I visited a firm that rents out indoor tactical-game sets to halls and parties. It wants a small radio-controlled scouting drone that runs on the floor on two wheels. One player drives it round corners while the others try to stop it. It needs no camera, only a dummy lens, and it should look like field kit, not a toy car. Blue lights must show to the front while it is on.

Strangers drive it into walls, hold a wheel with a foot and grab whatever sticks out. House rules say it is set down, never thrown. Floors are dry.

- 300 units a year. The firm will pay about 180 dollars each, without the hand remote, which is a separate job.
- It must fit a case pocket 200 mm wide, 150 mm long and 95 mm high, and weigh no more than 300 g.
- It must do 0.8 m/s on a hard floor right to the end of a charge, turn on the spot, and stop and reverse without falling over.
- It must cross door sills and cable covers 5 mm high.
- It must give 35 minutes of hard driving on a charge, reckoned at 2.5 W on average.
- The firm's fire rules allow one 3.7 V lithium cell in each unit. It charges from the firm's USB-C leads at 5 V; the plug's body is up to 12.35 x 6.5 mm.
- The radio works in the 2.4 GHz band and must reach 15 m indoors.
- Any slender part that sticks out must bear a toy's test force of 70 N from the side.
- The firm's own staff must be able to change the battery and worn tread with hand tools and no soldering.

How and where it is made is up to you.

---

**What the rental floor asks of the drive**

To lift an 82 mm wheel over a 5 mm edge, the axle load acts 19.6 mm from the edge. With the whole robot on its wheels, 2.56 N x 19.6 mm is 50 N mm, shared by two wheels. For the run time, a 3.7 V, 0.5 Ah cell would hold 1.85 Wh. At 2.5 W that is 44 minutes, or 35 if 80% is usable, but only 28 once a fifth is lost to age. So the cell is an 8 mm thick one of 0.8 Ah, or 2.96 Wh: 57 minutes when new and 45 when aged, reckoned the same way.

The pocket's height would allow a larger wheel, but 82 mm leaves room for the hand that lifts it out. A 70 mm wheel would leave only 5 mm under collars 60 mm across, which is the height of the sill. At 82 mm they clear the floor by 11 mm.

**A body that wants to spin round its own axle**

On two wheels, the motors' torque turns the body as readily as the wheels. Hanging weight is the simplest cure. Without a tail the robot comes to about 228 g, so the limit leaves 72 g. Hung 20 mm below the axle, that resists 0.014 N m at most, while the motors' lasting torque is 0.030 N m. Balancing by gyro needs a sensor, quick control and more testing, which the price does not favour.

So a stick at the rear rests on the floor, 88 mm behind the axle. At stall the motors press it down with 0.114 / 0.088 = 1.3 N. Braking and reverse lift it instead, so its shoe holds a 26 g steel bar, 80 mm behind the axle: 0.026 x 9.81 x 0.080 = 0.020 N m. With the rest of the body I estimate 0.025 N m, enough for about 2 m/s² of braking.

**A stick that people will grab**

The tail is straight and points at the axle, 21 degrees below level, so a blow along it does not turn the body. Its underside forms a ramp that starts 8.4 mm above the floor, higher than the sill.

The 70 N acts across the shoe, 25 mm from the waist. The rounded 8 x 6 mm waist has a section modulus of about 53 mm³, so it sees 33 MPa, against roughly 45 for sintered nylon. At the heel's edge, 35 mm out, the same force gives 46 MPa, so the waist has to be thickened. The tenon sits 16.5 mm deep in a socket on the tube. Ribs 2.4 mm thick carry the bending from there toward both tube ends.

**Treads that grip sideways**

Each wheel carries sixteen slanted TPU rollers, screwed fast. Free rollers would let the robot slide sideways. A one-piece tyre would save 64 screws, but a cut tread can now be replaced alone, and the slanted blocks give the field-kit look. At 38 degrees a 24 mm roller covers 14.8 mm of the circle, against a pitch of 13.9 mm, so the centre lines overlap.

**Motor, bearing and hub**

An N20 brushed gearmotor, 75:1, does 420 rpm at 6 V and so about 260 rpm at 3.7 V: 1.1 m/s unloaded. A 100:1 gearbox would give 0.74 m/s at 3.3 V, which is too slow. The pair gives 114 N mm at stall against the sill's 50, and 30 N mm continuously.

The wheel's middle lies 18 mm outside the gearbox. If someone holds the wheels while the tail is pushed across, each wheel sees 70 x 85.6 / 153 = 39 N. On the bare 3 mm shaft that gives about 265 MPa, and more at the flat. A 6700ZZ bearing, 5.5 mm from the wheel's mid-plane, takes this load. It is pressed on a turned aluminium hub and glued into the collar with 0.15 mm of glue line all round, so it settles on the shaft's own axis. An M3 set screw locks the hub to the shaft's flat, and a hexagon drives the wheel.

**One tube, opened at the belly**

The body is a tube 48 mm across and 111 mm long. Two half shells would give easy access, but their joint would have to carry the tail's load. The tube has a 104 degree opening underneath instead, closed by a screwed cover.

Motors, circuit board and cell bay sit on one carrier that slides in on rails. The collars close both ends and screw into it. The light bar stands 3.6 mm above the tube, well inside the wheels' radius.

**Three hundred robots, 9,600 treads**

The price decides the processes. A mould for each of a dozen plastic shapes would not pay back at 300 a year. Tube, belly cover, motor clamps and switch knob are filament-printed ABS. The tube is printed on end, so whatever starts partway along it needs sloping ends.

Collars, wheels, carrier, tail and light bar have features on several sides and are powder-printed PA12. Diffuser and dummy lens are printed resin. Only the roller is moulded: it has a flat, cored-out back with draft, and a slide forms each end. The tail weight is sawn steel bar.

**Power, leads and a controller that never stops dead**

The charger takes 0.3 A from USB-C. Each motor has its own bridge and a self-resetting fuse. Both motors stalled draw 1.6 A, or 1.9 A from a full cell at 4.2 V with lights and radio, within the 2 A of the plugs. The controller ramps down a motor that is held, so a foot on the wheel does not burn it out.

It takes 1 s over every stop from full speed, lost signal included, or 1.1 m/s² (1.3 on a full cell), and never shorts a turning motor. A motor that pulls backward is held to 0.18 A, of which 0.06 A is idle current: 0.12 x 0.136 N m/A x 57% = 0.0093 N m, or 0.019 for the pair. That is under the 0.020 N m that the steel bar alone holds. No wire crosses a turning joint. The lights' lead runs in slots down the front wall, and the cell's lead goes round a post, so a pull does not reach the solder or the plug.

**Building it and opening it again**

Lens and light bar go on the tube first. The loaded carrier slides in, then come collars, hubs with bearings, tail, cell and cover, and last the wheels.

Two M2 screws in metal inserts open the belly, and the cell unplugs. One screw frees a wheel and two free a roller. For a new motor, the wheel comes off first; then collar, bearing and hub come off together, once the set screw and the collar's two screws are undone.

**Against the brief**

- Pocket: met, at 179 x 135 x 82 mm in 200 x 150 x 95.
- Mass: met as drawn, to be weighed again with the box. Without the tail it comes to 228 g; the tail with its weight takes it to about 261 g, of 300 allowed.
- Speed: to be tested. At 3.3 V it does 1.0 m/s unloaded, which leaves 0.2 m/s for the drag of floor and tail.
- Turning on the spot: to be tested. With the backward motor held to 0.0093 N m, the wheels turn the robot with 2 x 0.0093 / 0.041 x 0.0765 = 0.035 N m. The tail's drag and the treads' scrub have to be worked out against that.
- Blue lights to the front: met, with six that are on whenever it can drive.
- Stopping and reversing: to be tested. A stop in 0.4 s on loss of signal would be 2.8 m/s², which can lift the tail. A dead short from full speed would turn the robot over, and it would then lie on the tail's back until driven forward. A wheel held in reverse could do the same at full current, since one stalled motor gives 0.057 N m against the tail's 0.025. The box asked for below can bring the robot to 300 g, which cuts the braking that the tail can hold to 2 x 261 / 300 = 1.7 m/s². The controller's 1.1 m/s², or 1.3 at full charge, stays under that, and its 0.019 N m in reverse under the 0.020 of the steel bar alone.
- Sills: torque is enough going forward; grip is to be tested. Missed in reverse, where the heel butts against the edge. Even with a ramped heel the climb takes 50 N mm, while the tail holds 25 and the controller allows 19, so I ask the firm whether crossing forward is enough. If it isn't, heel, tail weight and current limit have to be worked out anew.
- Run time: to be tested. With 20% lost to age the cell must start at 0.5 / 0.8 = 0.63 Ah to last 35 minutes; it has 0.8 Ah, under a pad squeezed to 2.4 mm.
- One 3.7 V cell: met.
- USB-C charging: to be tested. The plug's body passes the opening of 13.4 x 7.4 mm, but the socket behind it isn't drawn yet and has to be placed on the board. It does not drive while plugged in.
- Radio reach: to be tested.
- 70 N from the side: missed at the heel's edge, where the tail's waist sees 46 MPa against 45 and must be thicker. The rest is to be tested. If the wheels are held, one of them is pulled outward, and there only the bearing's press fit and the set screw hold the hub. I estimate 11 to 16 MPa across the tube's layers, which bear about 18; backing into a wall at full speed comes close to that too.
- Battery and tread changes without soldering: met, if spare cells come with their plug and foam pad fitted.
- Price: not costed. Pieces and assembly have to be added up against the 180 dollars before release. Printed shells, a single mould, brushed motors and the absence of gyro and encoders serve it.

The robot is not sized for a fall from a table or for being stepped on. In rental use that is its main risk, and safety there is missed. Under a foot the lithium cell can be crushed and burn, so it needs a stiff metal box round it that staff can open, in a belly a few millimetres deeper. The box's walls, its lid and the way a foot's load passes round the cell have to be worked out. The box must pass tread and drop tests, and keep within the 39 g that are left under the mass limit.

The model that follows doesn't have the box, the thicker waist, the USB-C socket or a way over sills in reverse. The box, the waist, the socket, the costing and the firm's answer on sills hold up its release.

design.py (build123d, millimetres) builds the pieces and their assembly, and ends with product, the parts list, where each made piece names the folder of its shop programs. Its other words: bodies: what moves as one, the first standing still; joins: how the copies of a body hold; joints: a tree, each at 0 in the pose drawn; holds_by: the pair that keeps a setting, or hand, or load; stops: copies that meet at the end of a range; rolls: how it runs on the floor; cables: drawn only; order: each copy with the way it comes from, and how far; show: about six seconds of the product at work; along: threaded on before the wire is fixed; yearly: how many are made in a year; spec: the ratings, loads, sizes and flows of such a product; drives: what moves each axis. Part 1 of 2:

FILE: design.py
"""Two-wheeled recon drone: a radio-controlled floor toy with a gearmotor in each end of its tube and a tail stick.

The body's pieces are drawn about the middle of the axle: x along it, the lights look along -y, z up.
"""
from math import cos, radians, sin, tan

from build123d import *


# Tube
AXLE_Z = 41
TUBE_R, TUBE_HALF, TUBE_EDGE = 24, 55.5, 0.5
BORE_R = 22.2
PLAY = 0.2  # a side, between plastic pieces
BELLY_ANGLE = 52  # half of the open belly, from straight down
GROOVES = [(-44.5, 1.6, 0.8), (44.5, 0.9, 0.5), (-42.5, 0.6, 0.3), (-47, 0.6, 0.3), (-51, 0.6, 0.3)]  # x, width, depth
ROOF_Z = 19  # under the floor of the light bar's pocket
RAIL_Y, RAIL_T = 16.8, 1.6  # rails under the carrier
LEAD_X, LEAD_R, LEAD_SLOT, CLIP_ANGLE, CLIP_L, CLIP_HIGH = -30, 21.6, 1.2, 50, 9, 2.6  # the lights' lead runs down the front wall
FRONT_ANGLE = 72  # lens, pinhole and button, from straight up
LENS_X, LENS_RING_D, LENS_D, LENS_FOOT_D, LENS_SEAT_R, LENS_GLUE = -22, 11.2, 8.4, 7.2, 23.3, 0.2
PINHOLE_X, PINHOLE_D = -12.5, 2
BUTTON_X, BUTTON_D = 25, 8.2
RELIEF = 0.35  # lens ring and button stand so far out of the tube
RIM_FLARE = 30  # their rims slope, to print without support
USB_X, USB_OPENING = -22, (13.4, 7.4)  # passes a USB Type-C plug's body of 12.35 x 6.5

# Screws: thread-forming 2.2 x 6.5 in the body, 1.6 x 6 in the rollers, M2 x 6 where it is opened
PILOT_D, CLEAR_D, HEAD_ROOM_D = 1.7, 2.5, 4.6
M2_CLEAR_D, UNDER_HEAD = 2.4, 2

# Collars
COLLAR_L, COLLAR_R, COLLAR_T, COLLAR_LAND = 7.2, 30, 1.3, 0.9
SPIGOT_L, SPIGOT_T, COLLAR_RIBS, COLLAR_SCREW_Y, COLLAR_HOLE_D = 3.5, 1.4, 4, 14, 2.8

# Wheel bearings, 6700ZZ: each lies deep in its wheel, on a neck of the collar
BEARING_X, BEARING_BORE, BEARING_D, BEARING_W, BEARING_RING = 69, 10, 15, 4, 0.8
NECK_D, NECK_BORE_D, BOND, KEY_HOLE_D = 18.4, 13.6, 0.15, 5.5  # the glue line lets the bearing settle on the motor shaft's axis

# Belly cover
COVER_R, COVER_T, COVER_ANGLE, COVER_HALF = 24.6, 1.6, BELLY_ANGLE - 0.5, TUBE_HALF - PLAY
RIB_COUNT, RIB_PITCH, RIB_R, RIB_HIGH = 8, 15.5, 1, 0.8
COVER_SEAT_Z, LIP_Y, LIP_Z = -20.6, 16.2, -13
COVER_SCREW_X = [k * RIB_PITCH for k in (-3, 3)]

# Light bar
BAR_HALF, BAR_FRONT, BAR_BACK, BAR_FOOT, BAR_SEAT, BAR_TOP = 31, -4.5, 3.5, 10.5, 21, 27.6
BAR_RIM, BAR_RECESS, BAR_WALL = 0.8, 0.4, 1.4
BAR_SCREW_X = 27.5
LED_PITCH, LED_Z, WINDOW = 6.5, 25.2, (3.4, 2.2)
LED_X = [k * LED_PITCH for k in (-3, -2, -1, 1, 2, 3)]
LIGHT_HALF, LIGHT_T, LIGHT_Y = 23.5, 1, 0.1  # light board and its back face
LIGHT_LOW, LIGHT_HIGH = BAR_SEAT + 0.05, 26.4
TONGUE_HALF, TONGUE_Z = 5, 13.5
LIGHT_WIRE_PITCH, LIGHT_WIRE_Z = 3.6, 15.8

# Wheels, drawn about their middle with z pointing outward. The rollers are treads and are screwed fast: free ones would let it slide sideways.
WHEEL_X, WHEEL_HALF = 76.5, 13
ROLLERS, SLANT, ROLLER_CIRCLE = 16, 38, 35.5
ROLLER_L, ROLLER_D, ROLLER_END_D = 24, 11, 6.8
ROLLER_CHAMFER, ROLLER_PLAY = 0.5, 0.1  # at each end
ROLLER_PILOT_D, ROLLER_PILOT_DEPTH = 1.2, 5
ROLLER_FLAT, ROLLER_POCKET, ROLLER_CROWN, DRAFT = 3.6, (12, 5.8), 2.6, 1  # the side that faces the drum is flat and cored out
SADDLE_PITCH, SADDLE_W, SADDLE_T, SADDLE_TONGUE = 6, 7.4, 1, 1.8  # two under each roller
LUG_T, LUG_REACH, LUG_HOLE_D = 1.6, 4, 1.9
LUG_AT = ROLLER_L / 2 + ROLLER_PLAY
TOOTH_TIP, TOOTH_ROOT, FLANGE_T = 38.5, 32, 1.3
DRUM_R, DRUM_T = 29.6, 1.2
DISH_R, DISH_FLOOR_R, DISH_DEPTH, DISH_T = 25.5, 18, 8, 1.3
BOSS_R, BOSS_TOP_R, BOSS_HIGH = 8, 4.7, 3.4
SOCKET_R, SOCKET_DEPTH, WHEEL_RIBS = 6, 5.8, 4
LEFT_PHASE, RIGHT_PHASE = -8, -3

# N20 gearmotor: 10 x 12 section, 3 mm D-shaft
MOTOR_X, MOTOR_W, MOTOR_H = 58.5, 12, 10
GEARBOX_L, CAN_L, MOTOR_L = 9, 15, 26
SHAFT_D, SHAFT_FLAT, SHAFT_L, TAB_Y = 3, 1, 9.27, 3.5
POCKET_L = MOTOR_X - TUBE_HALF + 0.4  # for the gearbox's nose, in the collar

# Drive hub
HUB_X, HUB_D, HUB_L, HUB_AF = 59.5, 9.8, 20.5, 7
JOURNAL_D, HUB_FLANGE_D, HUB_FLANGE_T = BEARING_BORE + 0.01, 11.4, 1.5  # the bearing is pressed on, up to the flange
JOURNAL_FROM = BEARING_X - HUB_X
HUB_FLANGE_FROM = JOURNAL_FROM + BEARING_W
HUB_ROUND_L = HUB_FLANGE_FROM + HUB_FLANGE_T
HUB_BORE_D, HUB_BORE_L, HUB_DRILL_D, HUB_DRILL_L = 3.02, 9, 2.8, 9.6
HUB_THREAD_L, SET_SCREW_AT, HUB_CHAMFER, HUB_MOUTH = 5.5, 5.5, 0.4, 0.3
WHEEL_SEAT = HUB_X + HUB_ROUND_L - WHEEL_X  # the wheel bears on the flange, which sets its running gap
WHEEL_SCREW_Z = WHEEL_SEAT + SOCKET_DEPTH + UNDER_HEAD

# Carrier and motor clamps
DECK_Z, DECK_T, DECK_FRONT, DECK_REAR = -8.6, 1.6, -18.6, 19.6  # the lights' lead passes its front edge
WELL_FROM, WELL_TO, WELL_W = 9, 41, 16  # room for finger and thumb round each plug in the belly
CRADLE_T, CRADLE_TOP = 1.2, 4.2
CLAMP_X, CLAMP_Y, CLAMP_L, CLAMP_GAP, CLAMP_TOP = 45.5, 9.6, 19, 0.4, 6.6
POST_D, INSERT_POST_D = 4.8, 7

# Cell
CELL, CELL_Z, BAY_PLAY = (42, 25, 8), -19, 0.4  # an 802540 pouch, and 2 more for its protection board
CELL_LEAD_Y, CELL_LEAD_Z = 6.5, -16
PAD, PAD_CORNER = (38, 22, 3), 2  # stuck on the cell; the cover squeezes it to 2.4

# Main board and what stands on it
BOARD_HALF, BOARD_FRONT, BOARD_REAR, BOARD_Z, BOARD_T = 30, -16, 20.5, -3.2, 1.6
BOARD_TOP = BOARD_Z + BOARD_T
BOARD_HOLES, BOARD_HOLE_D = [(-26, -12), (26, -12), (-11, 17.2), (11, 17.2)], 2.6
PIN_PITCH, SOCKET_H, PLUG_H, PLUG_GRIP = 2, 6, 8, 0.04  # JST PH
LEFT_SOCKET, RIGHT_SOCKET, LIGHT_SOCKET, CELL_SOCKET = (24, 6), (-24, 6), (-25, -1.5), (25, -1.5)  # the last two hang under the board
SWITCH_AT, SWITCH, SWITCH_TAB_PITCH = (22, 13.8), (8.6, 4.4, 4.4), 8.2
LEVER, LEVER_L, SWITCH_TRAVEL = 2, 4, 2
LEVER_Z = BOARD_TOP + SWITCH[2] / 2
KNOB_STEM, KNOB_DEPTH, KNOB_FACE, KNOB_RIB = 4.6, 3.4, 0.8, 0.6  # depth and face from the lever's tip
KNOB_PLATE, KNOB_RISE, KNOB_WINDOW = (15, 6, 1.4), 1, (12, 7)  # the plate is longer than the window, and stays behind the wall
AERIAL_AT, AERIAL_D, AERIAL_LEG = (-19, -12.5), 0.8, 2.6
AERIAL_RISE, AERIAL_REACH, AERIAL_BEND = 13, 19.3, 3  # 31 of wire over the board

# Tail: a straight stick that points at the axle, so that a blow either turns the body or runs along it; its underside is a ramp for sills
TAIL_ANGLE, TENON, TENON_KEY, TENON_FROM, TAIL_ROOT, TAIL_SCREW_AT = 21, (11, 8), 2.5, 23.5, 40, 29
TENON_CORNER, TAIL_RIB_T = 1, 2.4
TAIL_BOSS = [size + 2 * (PLAY + UNDER_HEAD) for size in TENON]
WEIGHT, WEIGHT_THREAD_L, WEIGHT_DRILL_L = (15, 10, 22), 4.8, 6.4  # flat steel bar
WAIST, SHOE, SHOE_DROP, SHOE_FLARE, HEEL_R = (8, 6), (18.4, 13), 0.5, 12, 3
SHOE_L = WEIGHT[2] + 2 * UNDER_HEAD
TAIL_END = HEEL_R + (AXLE_Z - HEEL_R - (SHOE[1] / 2 + SHOE_DROP - HEEL_R) * cos(radians(TAIL_ANGLE))) / sin(radians(TAIL_ANGLE))  # the heel is on the floor

LOW = (Align.CENTER, Align.CENTER, Align.MIN)
HIGH = (Align.CENTER, Align.CENTER, Align.MAX)


def around(radius, angle):
    """(y, z) of a place round the axle, by its angle from straight up toward the front."""
    return -radius * sin(radians(angle)), radius * cos(radians(angle))


def front_plane(x, radius=0):
    """A plane that looks out of the tube's front, on the line of lens and button."""
    return Plane((x, *around(radius, FRONT_ANGLE)), x_dir=(1, 0, 0), z_dir=(0, *around(1, FRONT_ANGLE)))


def rear_plane(x, y, z):
    return Plane((x, y, z), x_dir=(-1, 0, 0), z_dir=(0, 1, 0))


def tail_plane(along=0):
    """A plane that looks down the tail, with y upward."""
    return Plane((0, *around(along, -90 - TAIL_ANGLE)), x_dir=(-1, 0, 0), z_dir=(0, *around(1, -90 - TAIL_ANGLE)))


def axial_plane(angle):
    """A plane through the axle whose y points outward at that angle."""
    return Plane((0, 0, 0), x_dir=(1, 0, 0), z_dir=(0, *around(1, angle + 90)))


def skin_patch(x, diameter, low, high, flare):
    """A round patch that follows the tube's curve between two radii; its rim widens outward by an angle."""
    grow = 2 * tan(radians(flare))
    with BuildPart() as patch:
        with BuildSketch(Plane.YZ):
            Circle(high)
            Circle(low, mode=Mode.SUBTRACT)
        extrude(amount=TUBE_HALF, both=True)
        with Locations(front_plane(x, TUBE_R - RELIEF)):
            Cone(diameter / 2 - grow, diameter / 2 + grow, 4, mode=Mode.INTERSECT)
    return patch.part


def belly_wedge(angle, reach=2 * COLLAR_R):
    """All that lies within an angle of straight down."""
    with BuildSketch() as wedge:
        Polygon((0, 0), around(reach, 180 - angle), around(reach, 180 + angle), align=None)
    return wedge.sketch


def tenon_section(play=0):
    """The tail's tenon; its upper corners are cut off, so that it goes in one way only."""
    with BuildSketch() as section:
        Rectangle(TENON[0] + 2 * play, TENON[1] + 2 * play)
        chamfer(section.vertices().group_by(Axis.Y)[-1], TENON_KEY + play / 2)
        fillet(section.vertices().group_by(Axis.Y)[0], TENON_CORNER + play)
    return section.sketch


def tail_boss():
    """The tail's socket, with a rib to each side that carries a blow on the tail out to the tube's ends. Its flanks slope, since the tube is printed on end."""
    x, y, high = TAIL_BOSS[0] / 2, TAIL_BOSS[1] / 2, TAIL_ROOT - BORE_R
    with BuildPart() as boss:
        with BuildSketch(axial_plane(-90 - TAIL_ANGLE)):
            Polygon((-TUBE_HALF, BORE_R), (TUBE_HALF, BORE_R), (x, TAIL_ROOT), (-x, TAIL_ROOT), align=None)
        extrude(amount=y, both=True)
        with BuildSketch(tail_plane(BORE_R)):
            Polygon((-x - y, 0), (-x, -y), (x, -y), (x + y, 0), (x, y), (-x, y), align=None)
            Rectangle(2 * TUBE_HALF, TAIL_RIB_T)
        extrude(amount=high, mode=Mode.INTERSECT)
        fillet(boss.edges().filter_by(Axis.X).group_by(Axis(tail_plane().location))[-1], TUBE_EDGE)
    return boss.part


def tube_fittings():
    """What stands into the bore: the rails, the lead's clip and the floor of the bar's pocket. Their ends slope, since the tube is printed on end."""
    half = LEAD_SLOT / 2 / cos(radians(45))
    with BuildPart() as fittings:
        with BuildSketch(Plane.YZ):
            Polygon((RAIL_Y, DECK_Z - RAIL_T), (TUBE_R, DECK_Z - RAIL_T - 5), (TUBE_R, DECK_Z), (RAIL_Y, DECK_Z), align=None)
            mirror(about=Plane.YZ)
        extrude(amount=TUBE_HALF + 1, both=True)
        with BuildSketch(axial_plane(CLIP_ANGLE)):
            with Locations((LEAD_X + 2, BORE_R)):
                Polygon((-CLIP_L / 2 - CLIP_HIGH - 2, 1), (-CLIP_L / 2, -CLIP_HIGH), (CLIP_L / 2, -CLIP_HIGH), (CLIP_L / 2, 1), align=None)
        extrude(amount=RAIL_T / 2, both=True)
        # a slanted slot with a wider mouth for each wire, through the clip and the front rail
        with BuildSketch(axial_plane(CLIP_ANGLE - 10)):
            with Locations((LEAD_X, LEAD_R)):
                with GridLocations(LIGHT_WIRE_PITCH, 0, 2, 1):
                    Polygon((-2 - half, 2), (0.7, -0.7 - half), (0.7, -3.2), (3.2 + half, -3.2), (half - 2, 2), align=None)
        revolve(axis=Axis.X, revolution_arc=100, mode=Mode.SUBTRACT)
        for rise in (0, 4):
            with BuildSketch(Plane.XY.offset(ROOF_Z + rise)):
                with Locations((0, (BAR_FRONT + BAR_BACK) / 2)):
                    Rectangle(2 * (BAR_HALF + 1 + rise), BAR_BACK - BAR_FRONT + 2 * (1 + rise))
        loft(ruled=True)
    return fittings.part


def tube_room():
    fittings = tube_fittings()
    with BuildPart() as room:
        Cylinder(BORE_R, 2 * TUBE_HALF, rotation=(0, 90, 0))
        add(fittings, mode=Mode.SUBTRACT)
    return room.part


def make_tube():
    room, boss, socket = tube_room(), tail_boss(), tenon_section(PLAY)
    with BuildPart() as tube:
        Cylinder(TUBE_R, 2 * TUBE_HALF, rotation=(0, 90, 0))
        chamfer(tube.edges().filter_by(GeomType.CIRCLE), TUBE_EDGE)
        with BuildSketch(Plane.XY):
            for x, width, depth in GROOVES:
                with Locations((x, TUBE_R)):
                    Trapezoid(width, depth, 54, rotation=180, align=(Align.CENTER, Align.MIN))  # their walls slope, to print without support
        revolve(axis=Axis.X, mode=Mode.SUBTRACT)
        # lens ring with the lens's seat, pinhole and button; lens and button are the toy's ornaments
        for x, diameter in ((LENS_X, LENS_RING_D), (BUTTON_X, BUTTON_D)):
            add(skin_patch(x, diameter + 1.2, TUBE_R - RELIEF, TUBE_R + 1, RIM_FLARE), mode=Mode.SUBTRACT)
            add(skin_patch(x, diameter, TUBE_R - 1, TUBE_R + RELIEF, -RIM_FLARE))
        with Locations(front_plane(LENS_X, LENS_SEAT_R - LENS_GLUE)):
            Cone(LENS_FOOT_D / 2, LENS_FOOT_D / 2 + 1, 2, align=LOW, mode=Mode.SUBTRACT)
        with Locations(front_plane(PINHOLE_X, TUBE_R)):
            Hole(PINHOLE_D / 2, 3)
        # tail socket
        add(boss)
        with BuildSketch(tail_plane(TENON_FROM)):
            add(socket)
        extrude(amount=TAIL_ROOT - TENON_FROM, mode=Mode.SUBTRACT)
        with Locations(Location(tail_plane(TAIL_SCREW_AT)) * Rot(90, 0, 0)):
            Cylinder(CLEAR_D / 2, TAIL_BOSS[1], align=LOW, mode=Mode.SUBTRACT)
        # bevelled openings for the charging plug and for a fingertip on the switch knob
        for x, z, size, land in ((USB_X, 0, USB_OPENING, 1), (SWITCH_AT[0], LEVER_Z + KNOB_RISE, KNOB_WINDOW, 0.6)):
            with BuildSketch(rear_plane(x, BORE_R - 1.5, z)):
                RectangleRounded(*size, 2)
            extrude(amount=4, mode=Mode.SUBTRACT)
            with BuildSketch(rear_plane(x, BORE_R + land, z)):
                RectangleRounded(*size, 2)
            extrude(amount=TUBE_R - BORE_R - land + 0.1, taper=-40, mode=Mode.SUBTRACT)
        # the light bar's pocket and its lead-in, the slot for its board and lead, and the holes for its screws
        with Locations((0, (BAR_FRONT + BAR_BACK) / 2, BAR_SEAT)):
            Box(2 * (BAR_HALF + PLAY), BAR_BACK - BAR_FRONT + 2 * PLAY, 5, align=LOW, mode=Mode.SUBTRACT)
        with BuildSketch(Plane.YZ):
            with Locations((BAR_FRONT - PLAY, TUBE_R - 0.3)):
                RegularPolygon(0.6, 4)
        extrude(amount=BAR_HALF + PLAY, both=True, mode=Mode.SUBTRACT)
        with BuildSketch(Plane.XY.offset(BAR_SEAT)):
            with Locations((0, -0.9)):
                RectangleRounded(2 * TONGUE_HALF + 2, 5.4, 0.8)
            with GridLocations(2 * BAR_SCREW_X, 0, 2, 1):
                Circle(CLEAR_D / 2)
        extrude(amount=-3, mode=Mode.SUBTRACT)
        # hollow, open at the belly
        add(room, mode=Mode.SUBTRACT)
        with BuildSketch(Plane.YZ):
            add(belly_wedge(BELLY_ANGLE))
        extrude(amount=TUBE_HALF, both=True, mode=Mode.SUBTRACT)
    return tube.part


def make_collar():
    """A flared cup that closes the tube's end at x = 0; the wheel covers its open side."""
    spigot_r, seat, seat_r = BORE_R - PLAY, BEARING_X - TUBE_HALF, BEARING_D / 2 + BOND
    end, floor = seat + BEARING_W, POCKET_L + COLLAR_T
    with BuildPart() as collar:
        with BuildSketch(Plane.XY):
            Polygon((0, 0), (COLLAR_T, 0), (COLLAR_T, 23.2), (COLLAR_L, COLLAR_R - COLLAR_T), (COLLAR_L, COLLAR_R - 0.3), (COLLAR_L - 0.3, COLLAR_R),
                    (COLLAR_L - COLLAR_LAND, COLLAR_R), (0.3, TUBE_R + 0.1), (0, TUBE_R - TUBE_EDGE), align=None)
        revolve(axis=Axis.X)
        # spigot; its ends are keyed on the tube's rails
        with BuildSketch(Plane.XY):
            Polygon((0, spigot_r), (0.5 - SPIGOT_L, spigot_r), (-SPIGOT_L, spigot_r - 0.5), (-SPIGOT_L, spigot_r - SPIGOT_T), (0, spigot_r - SPIGOT_T), align=None)
        revolve(axis=Axis.X)
        with Locations((0, 0, DECK_Z + PLAY)):
            Box(SPIGOT_L, 2 * TUBE_R, TUBE_R, align=(Align.MAX, Align.CENTER, Align.MAX), mode=Mode.SUBTRACT)
        # the bearing's neck, with ribs out to the cone, and pads for the screws
        with BuildSketch(Plane.YZ):
            Circle(NECK_D / 2)
        extrude(amount=end)
        for k in range(COLLAR_RIBS):
            with BuildSketch(axial_plane((k + 0.5) * 360 / COLLAR_RIBS)):
                Polygon((1, NECK_BORE_D / 2), (seat - 2, NECK_BORE_D / 2), (2, TUBE_R + 0.5), (1, TUBE_R), align=None)
        extrude(amount=COLLAR_T / 2, both=True)
        with BuildSketch(Plane.YZ):
            with GridLocations(2 * COLLAR_SCREW_Y, 0, 2, 1):
                Circle(HEAD_ROOM_D / 2 + 1)
        extrude(amount=UNDER_HEAD)
        # pocket for the gearbox's nose; room for the hub; the bearing's seat, whose shoulder takes side knocks
        with BuildSketch(Plane.YZ):
            Rectangle(MOTOR_W + 2 * PLAY, MOTOR_H + 2 * PLAY)
        extrude(amount=POCKET_L, mode=Mode.SUBTRACT)
        chamfer([e for e in collar.edges().filter_by(GeomType.LINE) if abs(e.center().X) < 0.01 and e.center().length < MOTOR_W], 0.5)
        with BuildSketch(Plane.XY):
            Polygon((POCKET_L, 0), (POCKET_L, HUB_D / 2 + 0.6), (floor, HUB_D / 2 + 0.6), (floor, NECK_BORE_D / 2), (seat, NECK_BORE_D / 2), (seat, seat_r),
                    (end - 0.4, seat_r), (end, seat_r + 0.4), (end, 0), align=None)
        revolve(axis=Axis.X, mode=Mode.SUBTRACT)
        # the key reaches the hub's set screw from above
        with Locations((HUB_X + SET_SCREW_AT - TUBE_HALF, 0, 0)):
            Cylinder(KEY_HOLE_D / 2, NECK_D, align=LOW, mode=Mode.SUBTRACT)
        with Locations(*[Plane.YZ.offset(UNDER_HEAD).shift_origin((UNDER_HEAD, y, 0)) for y in (-COLLAR_SCREW_Y, COLLAR_SCREW_Y)]):
            Hole(COLLAR_HOLE_D / 2)
    return collar.part


def make_belly_cover():
    inner, bed = COVER_R - COVER_T, CELL[0] / 2 + BAY_PLAY
    with BuildPart() as cover:
        # lips behind the tube's edges, a flat bed under the whole cell and the screws' bosses
        with BuildSketch(Plane.XY.offset(LIP_Z)):
            with GridLocations(0, 2 * LIP_Y, 1, 2):
                Rectangle(2 * COVER_HALF, 1)
        extrude(amount=-5)
        with BuildSketch(Plane.XZ):
            Polygon((-bed, CELL_Z), (-bed - 5, CELL_Z - 5), (bed + 5, CELL_Z - 5), (bed, CELL_Z), align=None)
        extrude(amount=LIP_Y, both=True)
        with Locations(*[(x, 0, COVER_SEAT_Z) for x in COVER_SCREW_X]):
            Cone(INSERT_POST_D / 2 + 3, INSERT_POST_D / 2, 3, align=HIGH)
        Cylinder(inner + 0.5, 2 * COVER_HALF, rotation=(0, 90, 0), mode=Mode.INTERSECT)
        # the panel with its raised edges and cross ribs
        with BuildSketch(Plane.YZ):
            Circle(COVER_R)
            with Locations(*[around(COVER_R - 0.9, 180 + side * (COVER_ANGLE - 0.6)) for side in (-1, 1)]):
                Circle(1.4)
            Circle(inner, mode=Mode.SUBTRACT)
            add(belly_wedge(COVER_ANGLE), mode=Mode.INTERSECT)
        extrude(amount=COVER_HALF, both=True)
        with BuildSketch(axial_plane(180 - COVER_ANGLE)):
            with Locations((0, COVER_R + RIB_HIGH - RIB_R)):
                with GridLocations(RIB_PITCH, 0, RIB_COUNT, 1):
                    Circle(RIB_R)
        revolve(axis=Axis.X, revolution_arc=2 * COVER_ANGLE)
        with Locations(*[(x, 0, COVER_SEAT_Z - UNDER_HEAD) for x in COVER_SCREW_X]):
            Cylinder(HEAD_ROOM_D / 2, 3, align=HIGH, mode=Mode.SUBTRACT)
            Cylinder(M2_CLEAR_D / 2, UNDER_HEAD, align=LOW, mode=Mode.SUBTRACT)
    return cover.part


def make_light_bar():
    with BuildPart() as bar:
        with BuildSketch(Plane.YZ):
            with BuildLine():
                Polyline((-1, BAR_TOP), (BAR_FRONT, BAR_TOP), (BAR_FRONT, BAR_SEAT), (BAR_FOOT, BAR_SEAT), (BAR_FOOT, 22.5))
                TangentArc((-1, BAR_TOP), (BAR_FOOT, 22.5), tangent=(1, 0))
            make_face()
        extrude(amount=BAR_HALF, both=True)
        fillet([e for e in bar.edges() if abs(e.center().X) > BAR_HALF - 0.1 and e.center().Z > TUBE_R + 1], 1.4)
        # the rear slope lies on the tube
        with BuildSketch(Plane.YZ):
            Circle(TUBE_R + 0.1)
            with Locations((BAR_BACK, 0)):
                Rectangle(TUBE_R, 2 * BAR_TOP, align=(Align.MIN, Align.CENTER), mode=Mode.INTERSECT)
        extrude(amount=BAR_HALF, both=True, mode=Mode.SUBTRACT)
        # sunk face inside a rim, and six windows
        with BuildSketch(Plane.XZ.offset(-BAR_FRONT)):
            with Locations((0, BAR_TOP - BAR_RIM)):
                RectangleRounded(2 * (BAR_HALF - BAR_RIM), 4, 0.7, align=(Align.CENTER, Align.MAX))
        extrude(amount=-BAR_RECESS, mode=Mode.SUBTRACT)
        with BuildSketch(Plane.XZ.offset(-BAR_FRONT)):
            with Locations(*[(x, LED_Z) for x in LED_X]):
                RectangleRounded(*WINDOW, 0.9)
        extrude(amount=-2 * BAR_WALL, mode=Mode.SUBTRACT)
        # room for diffuser and board, and pilot holes
        with Locations((0, BAR_FRONT + BAR_WALL, BAR_SEAT)):
            Box(2 * (LIGHT_HALF + PLAY), LIGHT_Y + PLAY - BAR_FRONT - BAR_WALL, LIGHT_HIGH + 0.3 - BAR_SEAT, align=(Align.CENTER, Align.MIN, Align.MIN), mode=Mode.SUBTRACT)
        with Locations((-BAR_SCREW_X, 0, BAR_SEAT), (BAR_SCREW_X, 0, BAR_SEAT)):
            Cylinder(PILOT_D / 2, 5.2, align=LOW, mode=Mode.SUBTRACT)
    return bar.part


def make_diffuser():
    """A strip with a stud in each window; three feet keep it off the board's lights."""
    face = Plane.XZ.offset(-BAR_FRONT - BAR_WALL)
    with BuildPart() as diffuser:
        with BuildSketch(face):
            with Locations((0, LIGHT_LOW)):
                Rectangle(2 * LIGHT_HALF, LIGHT_HIGH - LIGHT_LOW, align=(Align.CENTER, Align.MIN))
        extrude(amount=-1)
        with BuildSketch(face):
            with Locations((0.6 - LIGHT_HALF, LIGHT_LOW), (0, LIGHT_LOW), (LIGHT_HALF - 0.6, LIGHT_LOW)):
                Rectangle(1.2, LIGHT_HIGH - LIGHT_LOW, align=(Align.CENTER, Align.MIN))
        extrude(amount=BAR_FRONT + BAR_WALL - (LIGHT_Y - LIGHT_T - 0.1))
        with BuildSketch(face):
            with Locations(*[(x, LED_Z) for x in LED_X]):
                RectangleRounded(WINDOW[0] - 2 * PLAY, WINDOW[1] - 2 * PLAY, 0.7)
        extrude(amount=BAR_WALL - BAR_RECESS)
    return diffuser.part


def make_lens():
    """The dummy lens: a raised rim round a low dome."""
    with BuildPart() as lens:
        with BuildSketch(Plane.XZ):
            with BuildLine():
                Polyline((0, 1.4), (0, 0), (LENS_FOOT_D / 2, 0), (LENS_D / 2, 1.2), (LENS_D / 2, 1.35))
                ThreePointArc((LENS_D / 2, 1.35), (LENS_D / 2 - 0.45, 1.75), (LENS_D / 2 - 0.9, 1.35))
                Polyline((LENS_D / 2 - 0.9, 1.35), (LENS_D / 2 - 0.9, 0.7), (2.7, 0.7), (2.7, 1))
                TangentArc((0, 1.4), (2.7, 1), tangent=(1, 0))
            make_face()
        revolve(axis=Axis.Z)
    return lens.part


def on_roller(along, across):
    """(y, z) in the wheel of a place given along and across its first roller."""
    s, c = sin(radians(SLANT)), cos(radians(SLANT))
    return along * s - across * c, along * c + across * s


def lug_corner(along):
    """y at which the plane so far along the first roller leaves the wheel's face."""
    return (along - WHEEL_HALF * cos(radians(SLANT))) / sin(radians(SLANT))


def tooth():
    """One saw tooth of the outer flange, with the lug that stands square to its roller."""
    inner, outer = LUG_AT, LUG_AT + LUG_T
    tip, free = lug_corner(outer), on_roller(outer, -LUG_REACH)
    root = Vector(TOOTH_ROOT, tip).rotate(Axis.Z, -360 / ROLLERS)
    with BuildPart() as piece:
        with BuildSketch(Plane.YZ):
            Polygon(on_roller(inner, -LUG_REACH), free, (tip, WHEEL_HALF), (lug_corner(inner), WHEEL_HALF), align=None)
            with Locations((tip, WHEEL_HALF)):
                Rectangle(tip - root.Y, FLANGE_T, align=Align.MAX)
        extrude(amount=AXLE_Z)
        with BuildSketch(Plane.XY):
            Polygon((DRUM_R - 0.5, root.Y), (root.X, root.Y), (TOOTH_TIP, tip), (TOOTH_TIP - 1, free[0]), (DRUM_R - 3, free[0]), (DRUM_R - 1, tip), align=None)
        extrude(amount=WHEEL_HALF, mode=Mode.INTERSECT)
        with Locations(Location((ROLLER_CIRCLE, 0, 0), (-SLANT, 0, 0))):
            Cylinder(LUG_HOLE_D / 2, outer + 0.1, align=LOW, mode=Mode.SUBTRACT)
    return piece.part


def saddle():
    """One of the two seats of the first roller. Its tongue enters the roller's pocket, and lines the screws' holes up."""
    foot, top, tongue = DRUM_R - 0.8 - ROLLER_CIRCLE, SADDLE_TONGUE - ROLLER_FLAT, ROLLER_POCKET[1] / 2 - PLAY
    half = [(foot, SADDLE_W / 2), (-ROLLER_FLAT, SADDLE_W / 2), (-ROLLER_FLAT, tongue), (top - 0.8, tongue), (top, tongue - 0.8)]
    with BuildPart() as piece:
        with BuildSketch(Plane(Location((ROLLER_CIRCLE, 0, 0), (-SLANT, 0, 0))).offset(SADDLE_PITCH / 2)):
            Polygon(*[(x, -y) for x, y in half], *reversed(half), align=None)
        extrude(amount=SADDLE_T / 2, both=True)
    return piece.part


def make_left_wheel():
    floor, bore, flange = WHEEL_HALF - DISH_DEPTH, DRUM_R - DRUM_T, WHEEL_HALF - FLANGE_T
    with BuildPart() as wheel:
        with BuildSketch(Plane.XZ):
            with BuildLine():
                Polyline((BOSS_R, floor), (DISH_FLOOR_R, floor), (DISH_R, WHEEL_HALF), (TOOTH_ROOT, WHEEL_HALF), (TOOTH_ROOT, flange), (DRUM_R, 8), (DRUM_R, -8),
                         (TOOTH_ROOT, -flange), (TOOTH_ROOT, -WHEEL_HALF), (bore + 0.8, -WHEEL_HALF), (bore, -10), (bore, flange - 0.4), (DISH_R + 0.5, flange - 0.4),
                         (DISH_FLOOR_R + 0.7, floor - DISH_T), (SOCKET_R, floor - DISH_T), (SOCKET_R, WHEEL_SEAT), (M2_CLEAR_D / 2, WHEEL_SEAT), (M2_CLEAR_D / 2, WHEEL_SCREW_Z),
                         (HEAD_ROOM_D / 2, WHEEL_SCREW_Z), (HEAD_ROOM_D / 2, floor + BOSS_HIGH), (3.3, floor + BOSS_HIGH), (3.5, floor + BOSS_HIGH - 0.4), (BOSS_TOP_R, floor + BOSS_HIGH - 0.4))
                RadiusArc((BOSS_TOP_R, floor + BOSS_HIGH - 0.4), (BOSS_R, floor), 5)
            make_face()
        revolve(axis=Axis.Z)
        # ribs from the socket to the drum
        with BuildSketch(Plane.XZ):
            Polygon((SOCKET_R - 0.5, WHEEL_SEAT + 0.5), (bore + 0.5, 1), (bore + 0.5, floor - 1), (SOCKET_R - 0.5, floor - 1), align=None)
        rib = extrude(amount=0.6, both=True, mode=Mode.PRIVATE)
        with PolarLocations(0, WHEEL_RIBS):
            add(rib)
        one = [tooth(), saddle()]
        with PolarLocations(0, ROLLERS):
            add([*one, *(piece.rotate(Axis.X, 180) for piece in one)])
        # hexagon for the hub, with a lead-in
        with BuildSketch(Plane.XY.offset(WHEEL_SEAT)):
            RegularPolygon(HUB_AF / 2 + 0.15, 6, major_radius=False)
        extrude(amount=SOCKET_DEPTH, mode=Mode.SUBTRACT)
        with Locations((0, 0, WHEEL_SEAT)):
            Cone(HUB_AF / 2 + 0.9, HUB_AF / 2, 0.9, align=LOW, mode=Mode.SUBTRACT)
    return wheel.part


def make_right_wheel():
    left = make_left_wheel()
    with BuildPart() as wheel:
        add(mirror(left, about=Plane.XZ, mode=Mode.PRIVATE))
    return wheel.part


def roller_pilot():
    """The screw's hole in the roller's upper end, with its lead-in."""
    r, end = ROLLER_PILOT_D / 2, ROLLER_L / 2
    with BuildPart() as pilot:
        with BuildSketch(Plane.XZ):
            Polygon((0, end - ROLLER_PILOT_DEPTH), (r, end - ROLLER_PILOT_DEPTH), (r, end - 0.3), (r + 0.3, end), (0, end), align=None)
        revolve(axis=Axis.Z)
    return pilot.part


def make_roller():
    """Its -x side faces the drum."""
    pilot = roller_pilot()
    with BuildPart() as roller:
        with BuildSketch(Plane.XZ):
            with BuildLine():
                ThreePointArc((ROLLER_END_D / 2, -ROLLER_L / 2), (ROLLER_D / 2, 0), (ROLLER_END_D / 2, ROLLER_L / 2))
                Polyline((ROLLER_END_D / 2, ROLLER_L / 2), (0, ROLLER_L / 2), (0, -ROLLER_L / 2), (ROLLER_END_D / 2, -ROLLER_L / 2))
            make_face()
        revolve(axis=Axis.Z)
        chamfer(roller.edges().filter_by(GeomType.CIRCLE).filter_by(lambda edge: edge.is_closed), ROLLER_CHAMFER)
        split(bisect_by=Plane.YZ.offset(-ROLLER_FLAT))
        with BuildSketch(Plane.YZ.offset(-ROLLER_FLAT)):
            RectangleRounded(*ROLLER_POCKET, 2, rotation=90)
        extrude(amount=ROLLER_FLAT + ROLLER_D / 2 - ROLLER_CROWN, taper=DRAFT, mode=Mode.SUBTRACT)
        fillet(roller.faces().filter_by(Plane.YZ).sort_by(Axis.X)[-1].edges(), 1.5)
        add([pilot, pilot.mirror(Plane.XY)], mode=Mode.SUBTRACT)
    return roller.part


def make_hub():
    """Its bore fits the N20's 3 mm shaft, and its journal the 6700 bearing; the set screw bears on the flat, from +y."""
    lead, flange = HUB_D / 2, HUB_FLANGE_D / 2
    with BuildPart() as hub:
        with BuildSketch(Plane.XZ):
            Polygon((0, 0), (lead - HUB_CHAMFER, 0), (lead, HUB_CHAMFER), (lead, JOURNAL_FROM - 0.5), (JOURNAL_D / 2, JOURNAL_FROM), (JOURNAL_D / 2, HUB_FLANGE_FROM),
                    (flange, HUB_FLANGE_FROM), (flange, HUB_ROUND_L), (0, HUB_ROUND_L), align=None)
        revolve(axis=Axis.Z)
        with BuildSketch(Plane.XY.offset(HUB_ROUND_L)):
            RegularPolygon(HUB_AF / 2, 6, major_radius=False)
        extrude(amount=HUB_L - HUB_ROUND_L)
        with BuildSketch(Plane.XZ):
            Polygon((HUB_AF / 2 - HUB_CHAMFER, HUB_L), (lead, HUB_L - lead + HUB_AF / 2 - HUB_CHAMFER), (lead, HUB_L), align=None)
            Polygon((0, 0), (HUB_BORE_D / 2 + HUB_MOUTH, 0), (HUB_BORE_D / 2, HUB_MOUTH), (HUB_BORE_D / 2, HUB_BORE_L), (HUB_DRILL_D / 2, HUB_BORE_L), (HUB_DRILL_D / 2, HUB_DRILL_L),
                    (0.8, HUB_DRILL_L + 0.36), (0.8, HUB_L - HUB_THREAD_L), (1, HUB_L - HUB_THREAD_L), (1, HUB_L), (0, HUB_L), align=None)
        revolve(axis=Axis.Z, mode=Mode.SUBTRACT)
        with Locations(Plane((0, 0, SET_SCREW_AT), z_dir=(0, 1, 0))):
            Cylinder(1.5, HUB_D, align=LOW, mode=Mode.SUBTRACT)
    return hub.part


def make_carrier():
    top, nose = DECK_Z + DECK_T, TUBE_HALF - 0.5
    back, side = MOTOR_X - GEARBOX_L - CAN_L - 0.1, MOTOR_W / 2 + PLAY
    with BuildPart() as carrier:
        # one half of the deck, with its motor cradle
        with BuildSketch(Plane.XY.offset(DECK_Z)):
            with Locations((0, DECK_FRONT)):
                Rectangle(TUBE_HALF - SPIGOT_L - 0.5, DECK_REAR - DECK_FRONT, align=Align.MIN)
            chamfer(vertices().group_by(Axis.X)[-1], 1)
            Rectangle(nose, 2 * COLLAR_SCREW_Y + POST_D, align=(Align.MIN, Align.CENTER))
            with Locations((WELL_FROM, 0)):
                RectangleRounded(back - 1.6 - WELL_FROM, WELL_W, 2, align=(Align.MIN, Align.CENTER), mode=Mode.SUBTRACT)
        extrude(amount=DECK_T)
        with BuildSketch(Plane.XY.offset(top)):
            with Locations((back, 0)):
                Rectangle(nose - back, 2 * (side + CRADLE_T), align=(Align.MIN, Align.CENTER))
            with Locations((CLAMP_X, CLAMP_Y), (CLAMP_X, -CLAMP_Y)):
                Circle(POST_D / 2 + 0.2)
        extrude(amount=CRADLE_TOP - top)
        with Locations((back, 0, -MOTOR_H / 2)):
            Box(MOTOR_L, 2 * side, MOTOR_L, align=(Align.MIN, Align.CENTER, Align.MIN), mode=Mode.SUBTRACT)
        with Locations((CLAMP_X + 1, 0, top)):
            Box(5, 2 * side, 3, align=LOW, mode=Mode.SUBTRACT)
        chamfer([e for e in carrier.edges().filter_by(Axis.X).group_by(Axis.Z)[-1] if abs(e.center().Y) < side + 0.1], 0.4)
        # the motor's back stops on this wall
        with Locations((back, 0, top)):
            Box(1.4, 2 * (side + CRADLE_T), 4, align=(Align.MAX, Align.CENTER, Align.MIN))
        # the finger well runs on under the motor's tail
        with Locations((WELL_TO, 0, -MOTOR_H / 2)):
            Box(MOTOR_L, 2 * side, MOTOR_H, align=(Align.MAX, Align.CENTER, Align.MAX), mode=Mode.SUBTRACT)
        with Locations((CLAMP_X, CLAMP_Y, CRADLE_TOP), (CLAMP_X, -CLAMP_Y, CRADLE_TOP)):
            Hole(PILOT_D / 2, 6)
        # lugs for the collar's screws
        with BuildSketch(Plane.YZ.offset(TUBE_HALF)):
            with GridLocations(2 * COLLAR_SCREW_Y, 0, 2, 1):
                Circle(POST_D / 2)
                Rectangle(POST_D, -top, align=(Align.CENTER, Align.MAX))
        extrude(amount=-6)
        with Locations(Plane.YZ.offset(TUBE_HALF)):
            with GridLocations(2 * COLLAR_SCREW_Y, 0, 2, 1):
                Hole(PILOT_D / 2, 6)
        mirror(about=Plane.YZ)
        # cell bay, open at both ends; a knock on the cover lands on its walls
        with BuildSketch(Plane.XY.offset(DECK_Z)):
            RectangleRounded(CELL[0] + 2 * BAY_PLAY + 2, CELL[1] + 2 * BAY_PLAY + 2, 1.2)
            Rectangle(CELL[0] + 2 * BAY_PLAY, CELL[1] + 2 * BAY_PLAY, mode=Mode.SUBTRACT)
            Rectangle(2 * CELL[0], WELL_W + 2, mode=Mode.SUBTRACT)
        extrude(amount=CELL_Z + 1 - DECK_Z)
        # posts for the cover's inserts and for the board
        with Locations(*[(x, 0, COVER_SEAT_Z) for x in COVER_SCREW_X]):
            Cylinder(INSERT_POST_D / 2, DECK_Z - COVER_SEAT_Z, align=LOW)
            Cylinder(1.5, 6, align=LOW, mode=Mode.SUBTRACT)
        with Locations(*[(x, y, BOARD_Z) for x, y in BOARD_HOLES]):
            Cylinder(POST_D / 2, BOARD_Z - top, align=HIGH)
            Hole(PILOT_D / 2, 6)
    return carrier.part


def make_motor_clamp():
    """Draws the motor down into its cradle, and covers its open gears."""
    low = CRADLE_TOP + CLAMP_GAP
    with BuildPart() as clamp:
        with BuildSketch(Plane.XY.offset(low)):
            RectangleRounded(CLAMP_L, MOTOR_W + 3.2, 1)
            SlotCenterToCenter(2 * CLAMP_Y, 6, rotation=90)
        extrude(amount=CLAMP_TOP - low)
        Box(MOTOR_L, MOTOR_W + 2 * PLAY, MOTOR_H, mode=Mode.SUBTRACT)
        with Locations((0, CLAMP_Y, CLAMP_TOP), (0, -CLAMP_Y, CLAMP_TOP)):
            Hole(CLEAR_D / 2)
    return clamp.part


def make_tail():
    """Passes the motors' reaction to the floor; the weight in its shoe holds it down in braking and reverse. z runs along it from the axle."""
    tenon, shoe = tenon_section(), TAIL_END - SHOE_L
    with BuildPart() as tail:
        for along, drop, size, corner in ((TAIL_ROOT, 0, TENON, TENON_CORNER), (shoe - SHOE_FLARE, 0, WAIST, 2), (shoe, SHOE_DROP, SHOE, HEEL_R + 0.2), (TAIL_END, SHOE_DROP, SHOE, HEEL_R + 0.2)):
            with BuildSketch(Plane.XY.offset(along)):
                with Locations((0, -drop)):
                    RectangleRounded(*size, corner)
        loft(ruled=True)
        fillet(tail.faces().sort_by(Axis.Z)[-1].edges(), HEEL_R)
        with BuildSketch(Plane.XY.offset(TENON_FROM)):
            add(tenon)
        extrude(amount=TAIL_ROOT - TENON_FROM)
        chamfer(tail.faces().sort_by(Axis.Z)[0].edges(), 0.5)
        with Locations(Plane((0, -TENON[1] / 2, TAIL_SCREW_AT), z_dir=(0, -1, 0))):
            Hole(PILOT_D / 2, 5.5)
        # pocket for the weight, which its screw draws against the heel
        with Locations((0, -WEIGHT[1] / 2, TAIL_END - UNDER_HEAD)):
            Box(WEIGHT[0] + 2 * PLAY, SHOE[1], WEIGHT[2] + 2 * PLAY, align=(Align.CENTER, Align.MIN, Align.MAX), mode=Mode.SUBTRACT)
        with Locations((0, 0, TAIL_END)):
            Hole(M2_CLEAR_D / 2, UNDER_HEAD)
    return tail.part


def make_tail_weight():
    """Tapped M2 in its rear end, at z = 0."""
    with BuildPart() as weight:
        Box(*WEIGHT, align=HIGH)
        Hole(0.8, WEIGHT_DRILL_L)
        Hole(1, WEIGHT_THREAD_L)
    return weight.part


def make_switch_knob():
    """A ribbed slider on the switch's lever, whose tip is at z = 0. It rides in with the carrier and is shut in behind the tube's window."""
    length, height, thick = KNOB_PLATE
    with BuildPart() as knob:
        with BuildSketch(Plane.XZ.offset(-KNOB_RISE)):
            with Locations((0, KNOB_FACE)):
                Rectangle(length, thick, align=(Align.CENTER, Align.MAX))
                Rectangle(KNOB_STEM, KNOB_FACE + KNOB_DEPTH, align=(Align.CENTER, Align.MAX))
                with GridLocations(2.4, 0, 3, 1):
                    Rectangle(1.2, 2 * KNOB_RIB)
        extrude(amount=height / 2, both=True)
        Box(LEVER + PLAY, LEVER + PLAY, KNOB_DEPTH, align=HIGH, mode=Mode.SUBTRACT)
    return knob.part


def make_cell_pad():
    with BuildPart() as pad:
        with BuildSketch():
            RectangleRounded(PAD[0], PAD[1], PAD_CORNER)
        extrude(amount=PAD[2])
    return pad.part


def pin_row(count):
    return [(k - (count - 1) / 2) * PIN_PITCH for k in range(count)]


def make_main_board():
    with BuildPart() as board:
        with BuildSketch():
            with Locations((0, BOARD_FRONT)):
                RectangleRounded(2 * BOARD_HALF, BOARD_REAR - BOARD_FRONT, 1.5, align=(Align.CENTER, Align.MIN))
            with Locations(*BOARD_HOLES):
                Circle(BOARD_HOLE_D / 2, mode=Mode.SUBTRACT)
            for (x, y), count in ((LEFT_SOCKET, 2), (RIGHT_SOCKET, 2), (LIGHT_SOCKET, 2), (CELL_SOCKET, 3)):
                with Locations(*[(x, y + pin) for pin in pin_row(count)]):
                    Circle(0.75 / 2, mode=Mode.SUBTRACT)
            with Locations(SWITCH_AT):
                with GridLocations(PIN_PITCH, 0, 3, 1):
                    Circle(0.9 / 2, mode=Mode.SUBTRACT)
                with GridLocations(SWITCH_TAB_PITCH, 0, 2, 1):
                    Circle(1.5 / 2, mode=Mode.SUBTRACT)
            with Locations(AERIAL_AT):
                Circle(AERIAL_D / 2 + 0.1, mode=Mode.SUBTRACT)
        extrude(amount=BOARD_T)
    return board.part


LIGHT_OUTLINE = [(TONGUE_HALF, TONGUE_Z), (TONGUE_HALF, LIGHT_LOW), (LIGHT_HALF, LIGHT_LOW), (LIGHT_HALF, LIGHT_HIGH)]
LIGHT_OUTLINE += [(-x, z) for x, z in reversed(LIGHT_OUTLINE)]


def make_light_board():
    """Its y is the height over the axle; the tongue hangs through the tube's roof."""
    with BuildPart() as board:
        with BuildSketch():
            Polygon(*LIGHT_OUTLINE, align=None)
            fillet(vertices(), 0.6)
            with Locations((0, LIGHT_WIRE_Z)):
                with GridLocations(LIGHT_WIRE_PITCH, 0, 2, 1):
                    Circle(0.3, mode=Mode.SUBTRACT)
        extrude(amount=LIGHT_T)
    return board.part


def make_aerial():
    """A quarter wave at 2.4 GHz, from the board's top face at z = 0."""
    with BuildPart() as aerial:
        with BuildLine():
            FilletPolyline((0, 0, -AERIAL_LEG), (0, 0, AERIAL_RISE), (AERIAL_REACH, 0, AERIAL_RISE), radius=AERIAL_BEND)
        with BuildSketch(Plane.XY.offset(-AERIAL_LEG)):
            Circle(AERIAL_D / 2)
        sweep()
    return aerial.part


# Bought parts

def make_gearmotor():
    """N20: the gearbox's face at z = 0, three plates on two pillars, the can behind them."""
    back = -GEARBOX_L - CAN_L
    with BuildPart() as motor:
        for z in (0, -5.2, 0.8 - GEARBOX_L):
            with BuildSketch(Plane.XY.offset(z)):
                RectangleRounded(MOTOR_W, MOTOR_H, 0.8)
        extrude(amount=-0.8)
        with Locations((4, 3.2), (-4, -3.2)):
            Cylinder(1.1, GEARBOX_L, align=HIGH)
        with Locations((3.6, -2.6, -0.8), (-3.6, 2.6, -0.8)):
            Cylinder(1.1, 4.4, align=HIGH)
        with Locations((2.4, -1.6, -6), (-2.4, 1.6, -6)):
            Cylinder(2.7, 2.2, align=HIGH)
        Cylinder(1.95, 0.6, align=LOW)
        with BuildSketch(Plane.XY.offset(-GEARBOX_L)):
            Circle(MOTOR_W / 2)
            Rectangle(MOTOR_W, MOTOR_H, mode=Mode.INTERSECT)
        extrude(amount=-CAN_L)
        with Locations((0, 0, back)):
            Cylinder(2.5, 1.3, align=HIGH)
            with GridLocations(2 * TAB_Y, 0, 2, 1):
                Box(0.3, 1.5, MOTOR_L + back, align=HIGH)
        Cylinder(SHAFT_D / 2 + 0.02, 12, mode=Mode.SUBTRACT)
        with GridLocations(9, 0, 2, 1):
            Hole(0.8, 0.8)
    return motor.part


def make_output_shaft():
    """The N20's D-shaft with its last gear."""
    with BuildPart() as shaft:
        with Locations((0, 0, -5.9)):
            Cylinder(SHAFT_D / 2, SHAFT_L + 5.9, align=LOW)
        chamfer(shaft.edges().sort_by(Axis.Z)[-1], 0.3)
        with Locations((0, 0, -0.9)):
            Cylinder(3.3, 1.8, align=HIGH)
        with Locations((0, SHAFT_FLAT, 1.2)):
            Box(SHAFT_D, SHAFT_D, SHAFT_L, align=(Align.CENTER, Align.MIN, Align.MIN), mode=Mode.SUBTRACT)
    return shaft.part

def make_inner_ring():
    with BuildPart() as ring:
        Cylinder(BEARING_BORE / 2 + BEARING_RING, BEARING_W, align=LOW)
        Hole(BEARING_BORE / 2)
        chamfer(ring.edges().filter_by(GeomType.CIRCLE).sort_by(SortBy.RADIUS)[:2], 0.15)
    return ring.part


def make_outer_ring():
    """With its balls and shields."""
    with BuildPart() as ring:
        Cylinder(BEARING_D / 2, BEARING_W, align=LOW)
        chamfer(ring.edges().filter_by(GeomType.CIRCLE), 0.15)
        Hole(BEARING_BORE / 2 + BEARING_RING + 0.02)
        with Locations((0, 0, 0), (0, 0, BEARING_W)):
            Cylinder(BEARING_D / 2 - BEARING_RING, 0.4, mode=Mode.SUBTRACT)
    return ring.part


def make_capacitor():
    """Its legs lie on the ends of the motor's tabs, at z = 0."""
    with BuildPart() as capacitor:
        with Locations((0, 0, -1.1)):
            Box(4, 3.4, 2.2)
        fillet(capacitor.edges(), 0.8)
        with Locations((0, 0, -0.25)):
            Box(2 * TAB_Y + 0.8, 0.5, 0.5)
    return capacitor.part


def make_cell():
    with BuildPart() as cell:
        Box(*CELL, align=LOW)
        fillet(cell.edges().filter_by(Axis.X), 1.5)
    return cell.part


def make_socket(count):
    """JST PH header; its pins lie along y, and the key slot looks toward -x."""
    length = (count - 1) * PIN_PITCH + 3.9
    with BuildPart() as socket:
        with Locations((0.55, 0, 0)):
            Box(4.5, length, SOCKET_H, align=LOW)
        with Locations((0.55, 0, 1.5)):
            Box(3.5, length - 1, SOCKET_H, align=LOW, mode=Mode.SUBTRACT)
        with Locations((-1.5, 0, 2.5)):
            Box(1, length - 4.3, SOCKET_H, align=LOW, mode=Mode.SUBTRACT)
        with GridLocations(0, PIN_PITCH, 1, count):
            Cylinder(0.32, 3, align=HIGH)
    return socket.part


def make_plug(count):
    """JST PH housing, as it sits in its header."""
    length = (count - 1) * PIN_PITCH + 3.8
    with BuildPart() as plug:
        with Locations((0.55, 0, 1.5)):
            Box(3.5 + PLUG_GRIP, length - 0.9, SOCKET_H - 1.4, align=LOW)
        with Locations((0.55, 0, PLUG_H)):
            Box(4.5, length, PLUG_H - SOCKET_H - 0.1, align=HIGH)
        with Locations((-1.4, 0, 2.7)):
            Box(0.6, length - 4.4, SOCKET_H - 2.6, align=LOW)
    return plug.part


def make_switch():
    """Angled slide switch; its lever looks toward +y."""
    with BuildPart() as switch:
        Box(*SWITCH, align=LOW)
        with Locations((0, SWITCH[1] / 2, SWITCH[2] / 2)):
            Box(LEVER + SWITCH_TRAVEL, 4, LEVER + 0.1, mode=Mode.SUBTRACT)
        with GridLocations(PIN_PITCH, 0, 3, 1):
            Cylinder(0.38, 2.8, align=HIGH)
        with GridLocations(SWITCH_TAB_PITCH, 0, 2, 1):
            Box(0.4, 1.3, 2.8, align=HIGH)
    return switch.part


def make_switch_lever():
    """Its tip is at z = 0."""
    with BuildPart() as lever:
        Box(LEVER, LEVER, LEVER_L + 1.95, align=HIGH)
    return lever.part


def make_pan_screw(d, length, head_d, head_h, point):
    with BuildPart() as screw:
        with BuildSketch(Plane.XZ):
            with BuildLine():
                Polyline((0.33 * head_d, head_h), (0, head_h), (0, -length), (max(d / 2 - point / 2, 0.15), -length), (d / 2, point - length), (d / 2, 0), (head_d / 2, 0), (head_d / 2, 0.45 * head_h))
                TangentArc((head_d / 2, 0.45 * head_h), (0.33 * head_d, head_h), tangent=(0, 1))
            make_face()
        revolve(axis=Axis.Z)
        with BuildSketch(Plane.XY.offset(head_h)):
            Rectangle(0.55 * head_d, 0.14 * head_d)
            Rectangle(0.14 * head_d, 0.55 * head_d)
        extrude(amount=-0.55 * head_h, mode=Mode.SUBTRACT)
    return screw.part


def make_set_screw():
    with BuildPart() as screw:
        Cylinder(1.5, 3, align=HIGH)
        chamfer(screw.edges().sort_by(Axis.Z)[0], 0.35)
        with BuildSketch():
            RegularPolygon(0.75, 6, major_radius=False)
        extrude(amount=-1.2, mode=Mode.SUBTRACT)
    return screw.part


def make_insert():
    with BuildPart() as insert:
        Cylinder(1.5, 4, align=HIGH)
        Hole(1)
    return insert.part


# Places

BODY = Location((0, 0, AXLE_Z))
LEFT, RIGHT = BODY, BODY * Rot(0, 0, 180)  # both ends of the body are built alike
ENDS = (LEFT, RIGHT)
DOWN = Rot(180, 0, 0)


def on_axle(end, x, turn=0):
    """z points outward along the axle, y up before the turn."""
    return end * Location(Plane.YZ.offset(x)) * Rot(0, 0, turn)


WHEEL_TURNS = (LEFT_PHASE, -RIGHT_PHASE)
WHEELS = [on_axle(end, WHEEL_X, turn) for end, turn in zip(ENDS, WHEEL_TURNS)]
SHAFTS = [on_axle(end, MOTOR_X, turn) for end, turn in zip(ENDS, WHEEL_TURNS)]
HUBS = [on_axle(end, HUB_X, turn) for end, turn in zip(ENDS, WHEEL_TURNS)]
BEARINGS = [on_axle(end, BEARING_X) for end in ENDS]
SET_SCREWS = [hub * Pos(0, SHAFT_FLAT + 3, SET_SCREW_AT) * Rot(-90, 0, 0) for hub in HUBS]
ROLLER_PLACES = [wheel * Rot(0, 0, k * 360 / ROLLERS) * Pos(ROLLER_CIRCLE, 0, 0) * Rot(-hand * SLANT, 0, 0) for wheel, hand in zip(WHEELS, (1, -1)) for k in range(ROLLERS)]
ROLLER_SCREWS = [place * Rot(flip, 0, 0) * Pos(0, 0, LUG_AT + LUG_T) for place in ROLLER_PLACES for flip in (0, 180)]
SOCKETS = [BODY * Pos(*LEFT_SOCKET, BOARD_TOP), BODY * Pos(*RIGHT_SOCKET, BOARD_TOP), BODY * Pos(*LIGHT_SOCKET, BOARD_Z) * Rot(0, 180, 0)]
UNDER_SOCKET = BODY * Pos(*CELL_SOCKET, BOARD_Z) * Rot(0, 180, 0)
TAIL = BODY * Location(tail_plane())
TAIL_SCREW = TAIL * Pos(0, -TAIL_BOSS[1] / 2, TAIL_SCREW_AT) * Rot(90, 0, 0)
LEVER_TIP = BODY * Location(rear_plane(SWITCH_AT[0] + SWITCH_TRAVEL / 2, SWITCH_AT[1] + SWITCH[1] / 2 + LEVER_L, LEVER_Z))

if __name__ == "__main__":
    collar, clamp, hub, roller = make_collar(), make_motor_clamp(), make_hub(), make_roller()
    gearmotor, shaft, capacitor = make_gearmotor(), make_output_shaft(), make_capacitor()
    inner_ring, outer_ring = make_inner_ring(), make_outer_ring()
    socket, plug, insert, set_screw = make_socket(2), make_plug(2), make_insert(), make_set_screw()
    body_screw = make_pan_screw(2.2, 6.5, 4.2, 1.8, 1.75)
    roller_screw = make_pan_screw(1.6, 6, 3, 1.3, 1.3)
    m2_screw = make_pan_screw(2, 6, 4, 1.6, 0.25)
    assembly = Compound(children=[
        BODY * make_tube(),  # Tube-1
        *[end * Pos(TUBE_HALF, 0, 0) * collar for end in ENDS],  # Collar
        BODY * make_belly_cover(),  # Belly cover-1
        BODY * make_light_bar(),  # Light bar-1
        BODY * make_diffuser(),  # Diffuser-1
        BODY * Location(Plane.XZ.offset(-LIGHT_Y)) * make_light_board(),  # Light board-1
        BODY * Location(front_plane(LENS_X, LENS_SEAT_R)) * make_lens(),  # Dummy lens-1
        TAIL * make_tail(),  # Tail-1
        TAIL * Pos(0, 0, TAIL_END - UNDER_HEAD) * make_tail_weight(),  # Tail weight-1
        TAIL * Pos(0, 0, TAIL_END) * m2_screw,  # Weight screw, thread lock-1
        BODY * make_carrier(),  # Carrier-1
        *[end * Pos(CLAMP_X, 0, 0) * clamp for end in ENDS],  # Motor clamp
        *[on_axle(end, MOTOR_X) * gearmotor for end in ENDS],  # Gearmotor
        *[place * shaft for place in SHAFTS],  # Gearmotor shaft
        *[on_axle(end, MOTOR_X - MOTOR_L) * capacitor for end in ENDS],  # Suppression capacitor
        *[place * hub for place in HUBS],  # Drive hub
        *[place * inner_ring for place in BEARINGS],  # Bearing inner ring
        *[place * outer_ring for place in BEARINGS],  # Bearing outer ring
        *[place * set_screw for place in SET_SCREWS],  # Set screw, thread lock
        WHEELS[0] * make_left_wheel(),  # Left wheel-1
        WHEELS[1] * make_right_wheel(),  # Right wheel-1
        *[place * roller for place in ROLLER_PLACES],  # Roller
        *[place * roller_screw for place in ROLLER_SCREWS],  # Roller screw
        *[wheel * Pos(0, 0, WHEEL_SCREW_Z) * m2_screw for wheel in WHEELS],  # Wheel screw, thread lock
        BODY * Pos(0, 0, BOARD_Z) * make_main_board(),  # Main board-1
        *[place * socket for place in SOCKETS],  # Socket
        *[place * plug for place in SOCKETS],  # Plug
        UNDER_SOCKET * make_socket(3),  # Cell socket-1
        UNDER_SOCKET * make_plug(3),  # Cell plug-1
        BODY * Pos(*SWITCH_AT, BOARD_TOP) * make_switch(),  # Power switch-1
        LEVER_TIP * make_switch_lever(),  # Switch lever-1
        LEVER_TIP * make_switch_knob(),  # Switch knob-1
        BODY * Pos(*AERIAL_AT, BOARD_TOP) * make_aerial(),  # Aerial-1
        BODY * Pos(0, 0, CELL_Z) * make_cell(),  # Cell-1
        BODY * Pos(0, 0, DECK_Z - PAD[2]) * make_cell_pad(),  # Cell pad-1
        *[BODY * Pos(x, 0, COVER_SEAT_Z) * DOWN * insert for x in COVER_SCREW_X],  # Insert
        *[BODY * Pos(x, 0, COVER_SEAT_Z - UNDER_HEAD) * DOWN * m2_screw for x in COVER_SCREW_X],  # Cover screw
        *[on_axle(end, TUBE_HALF + UNDER_HEAD) * Pos(y, 0) * body_screw for end in ENDS for y in (-COLLAR_SCREW_Y, COLLAR_SCREW_Y)],  # Collar screw
        *[end * Pos(CLAMP_X, y, CLAMP_TOP) * body_screw for end in ENDS for y in (-CLAMP_Y, CLAMP_Y)],  # Clamp screw
        *[BODY * Pos(x, y, BOARD_TOP) * body_screw for x, y in BOARD_HOLES],  # Board screw
        *[end * Pos(BAR_SCREW_X, 0, ROOF_Z) * DOWN * body_screw for end in ENDS],  # Bar screw
        TAIL_SCREW * body_screw,  # Tail screw-1
    ])


def copies(piece, first, last=None):
    return [f"{piece}-{n}" for n in range(first, (last or first) + 1)]


def outward(place, way=(0, 0, 1)):
    """One of a place's own directions, in the product."""
    return [round(v, 4) for v in (place * Pos(*way)).position - place.position]


def put(what, way, travel):
    return {"put": [what] if isinstance(what, str) else what, "from": list(way), "travel": travel}


def wheel_steps(n, body):
    """Each roller drops between its lugs onto its saddles, and gets its two screws."""
    steps = [{"put": [body]}]
    for k in range(n * ROLLERS, (n + 1) * ROLLERS):
        steps.append(put(f"Roller-{k + 1}", outward(ROLLER_PLACES[k], (1, 0, 0)), 14))
        steps += [put(f"Roller screw-{s + 1}", outward(ROLLER_SCREWS[s]), 8) for s in (2 * k, 2 * k + 1)]
    return steps


def drive_steps(n):
    return [{"put": [f"Gearmotor-{n + 1}", f"Gearmotor shaft-{n + 1}"]},
            put(f"Suppression capacitor-{n + 1}", outward(HUBS[n], (0, 0, -1)), 6)]
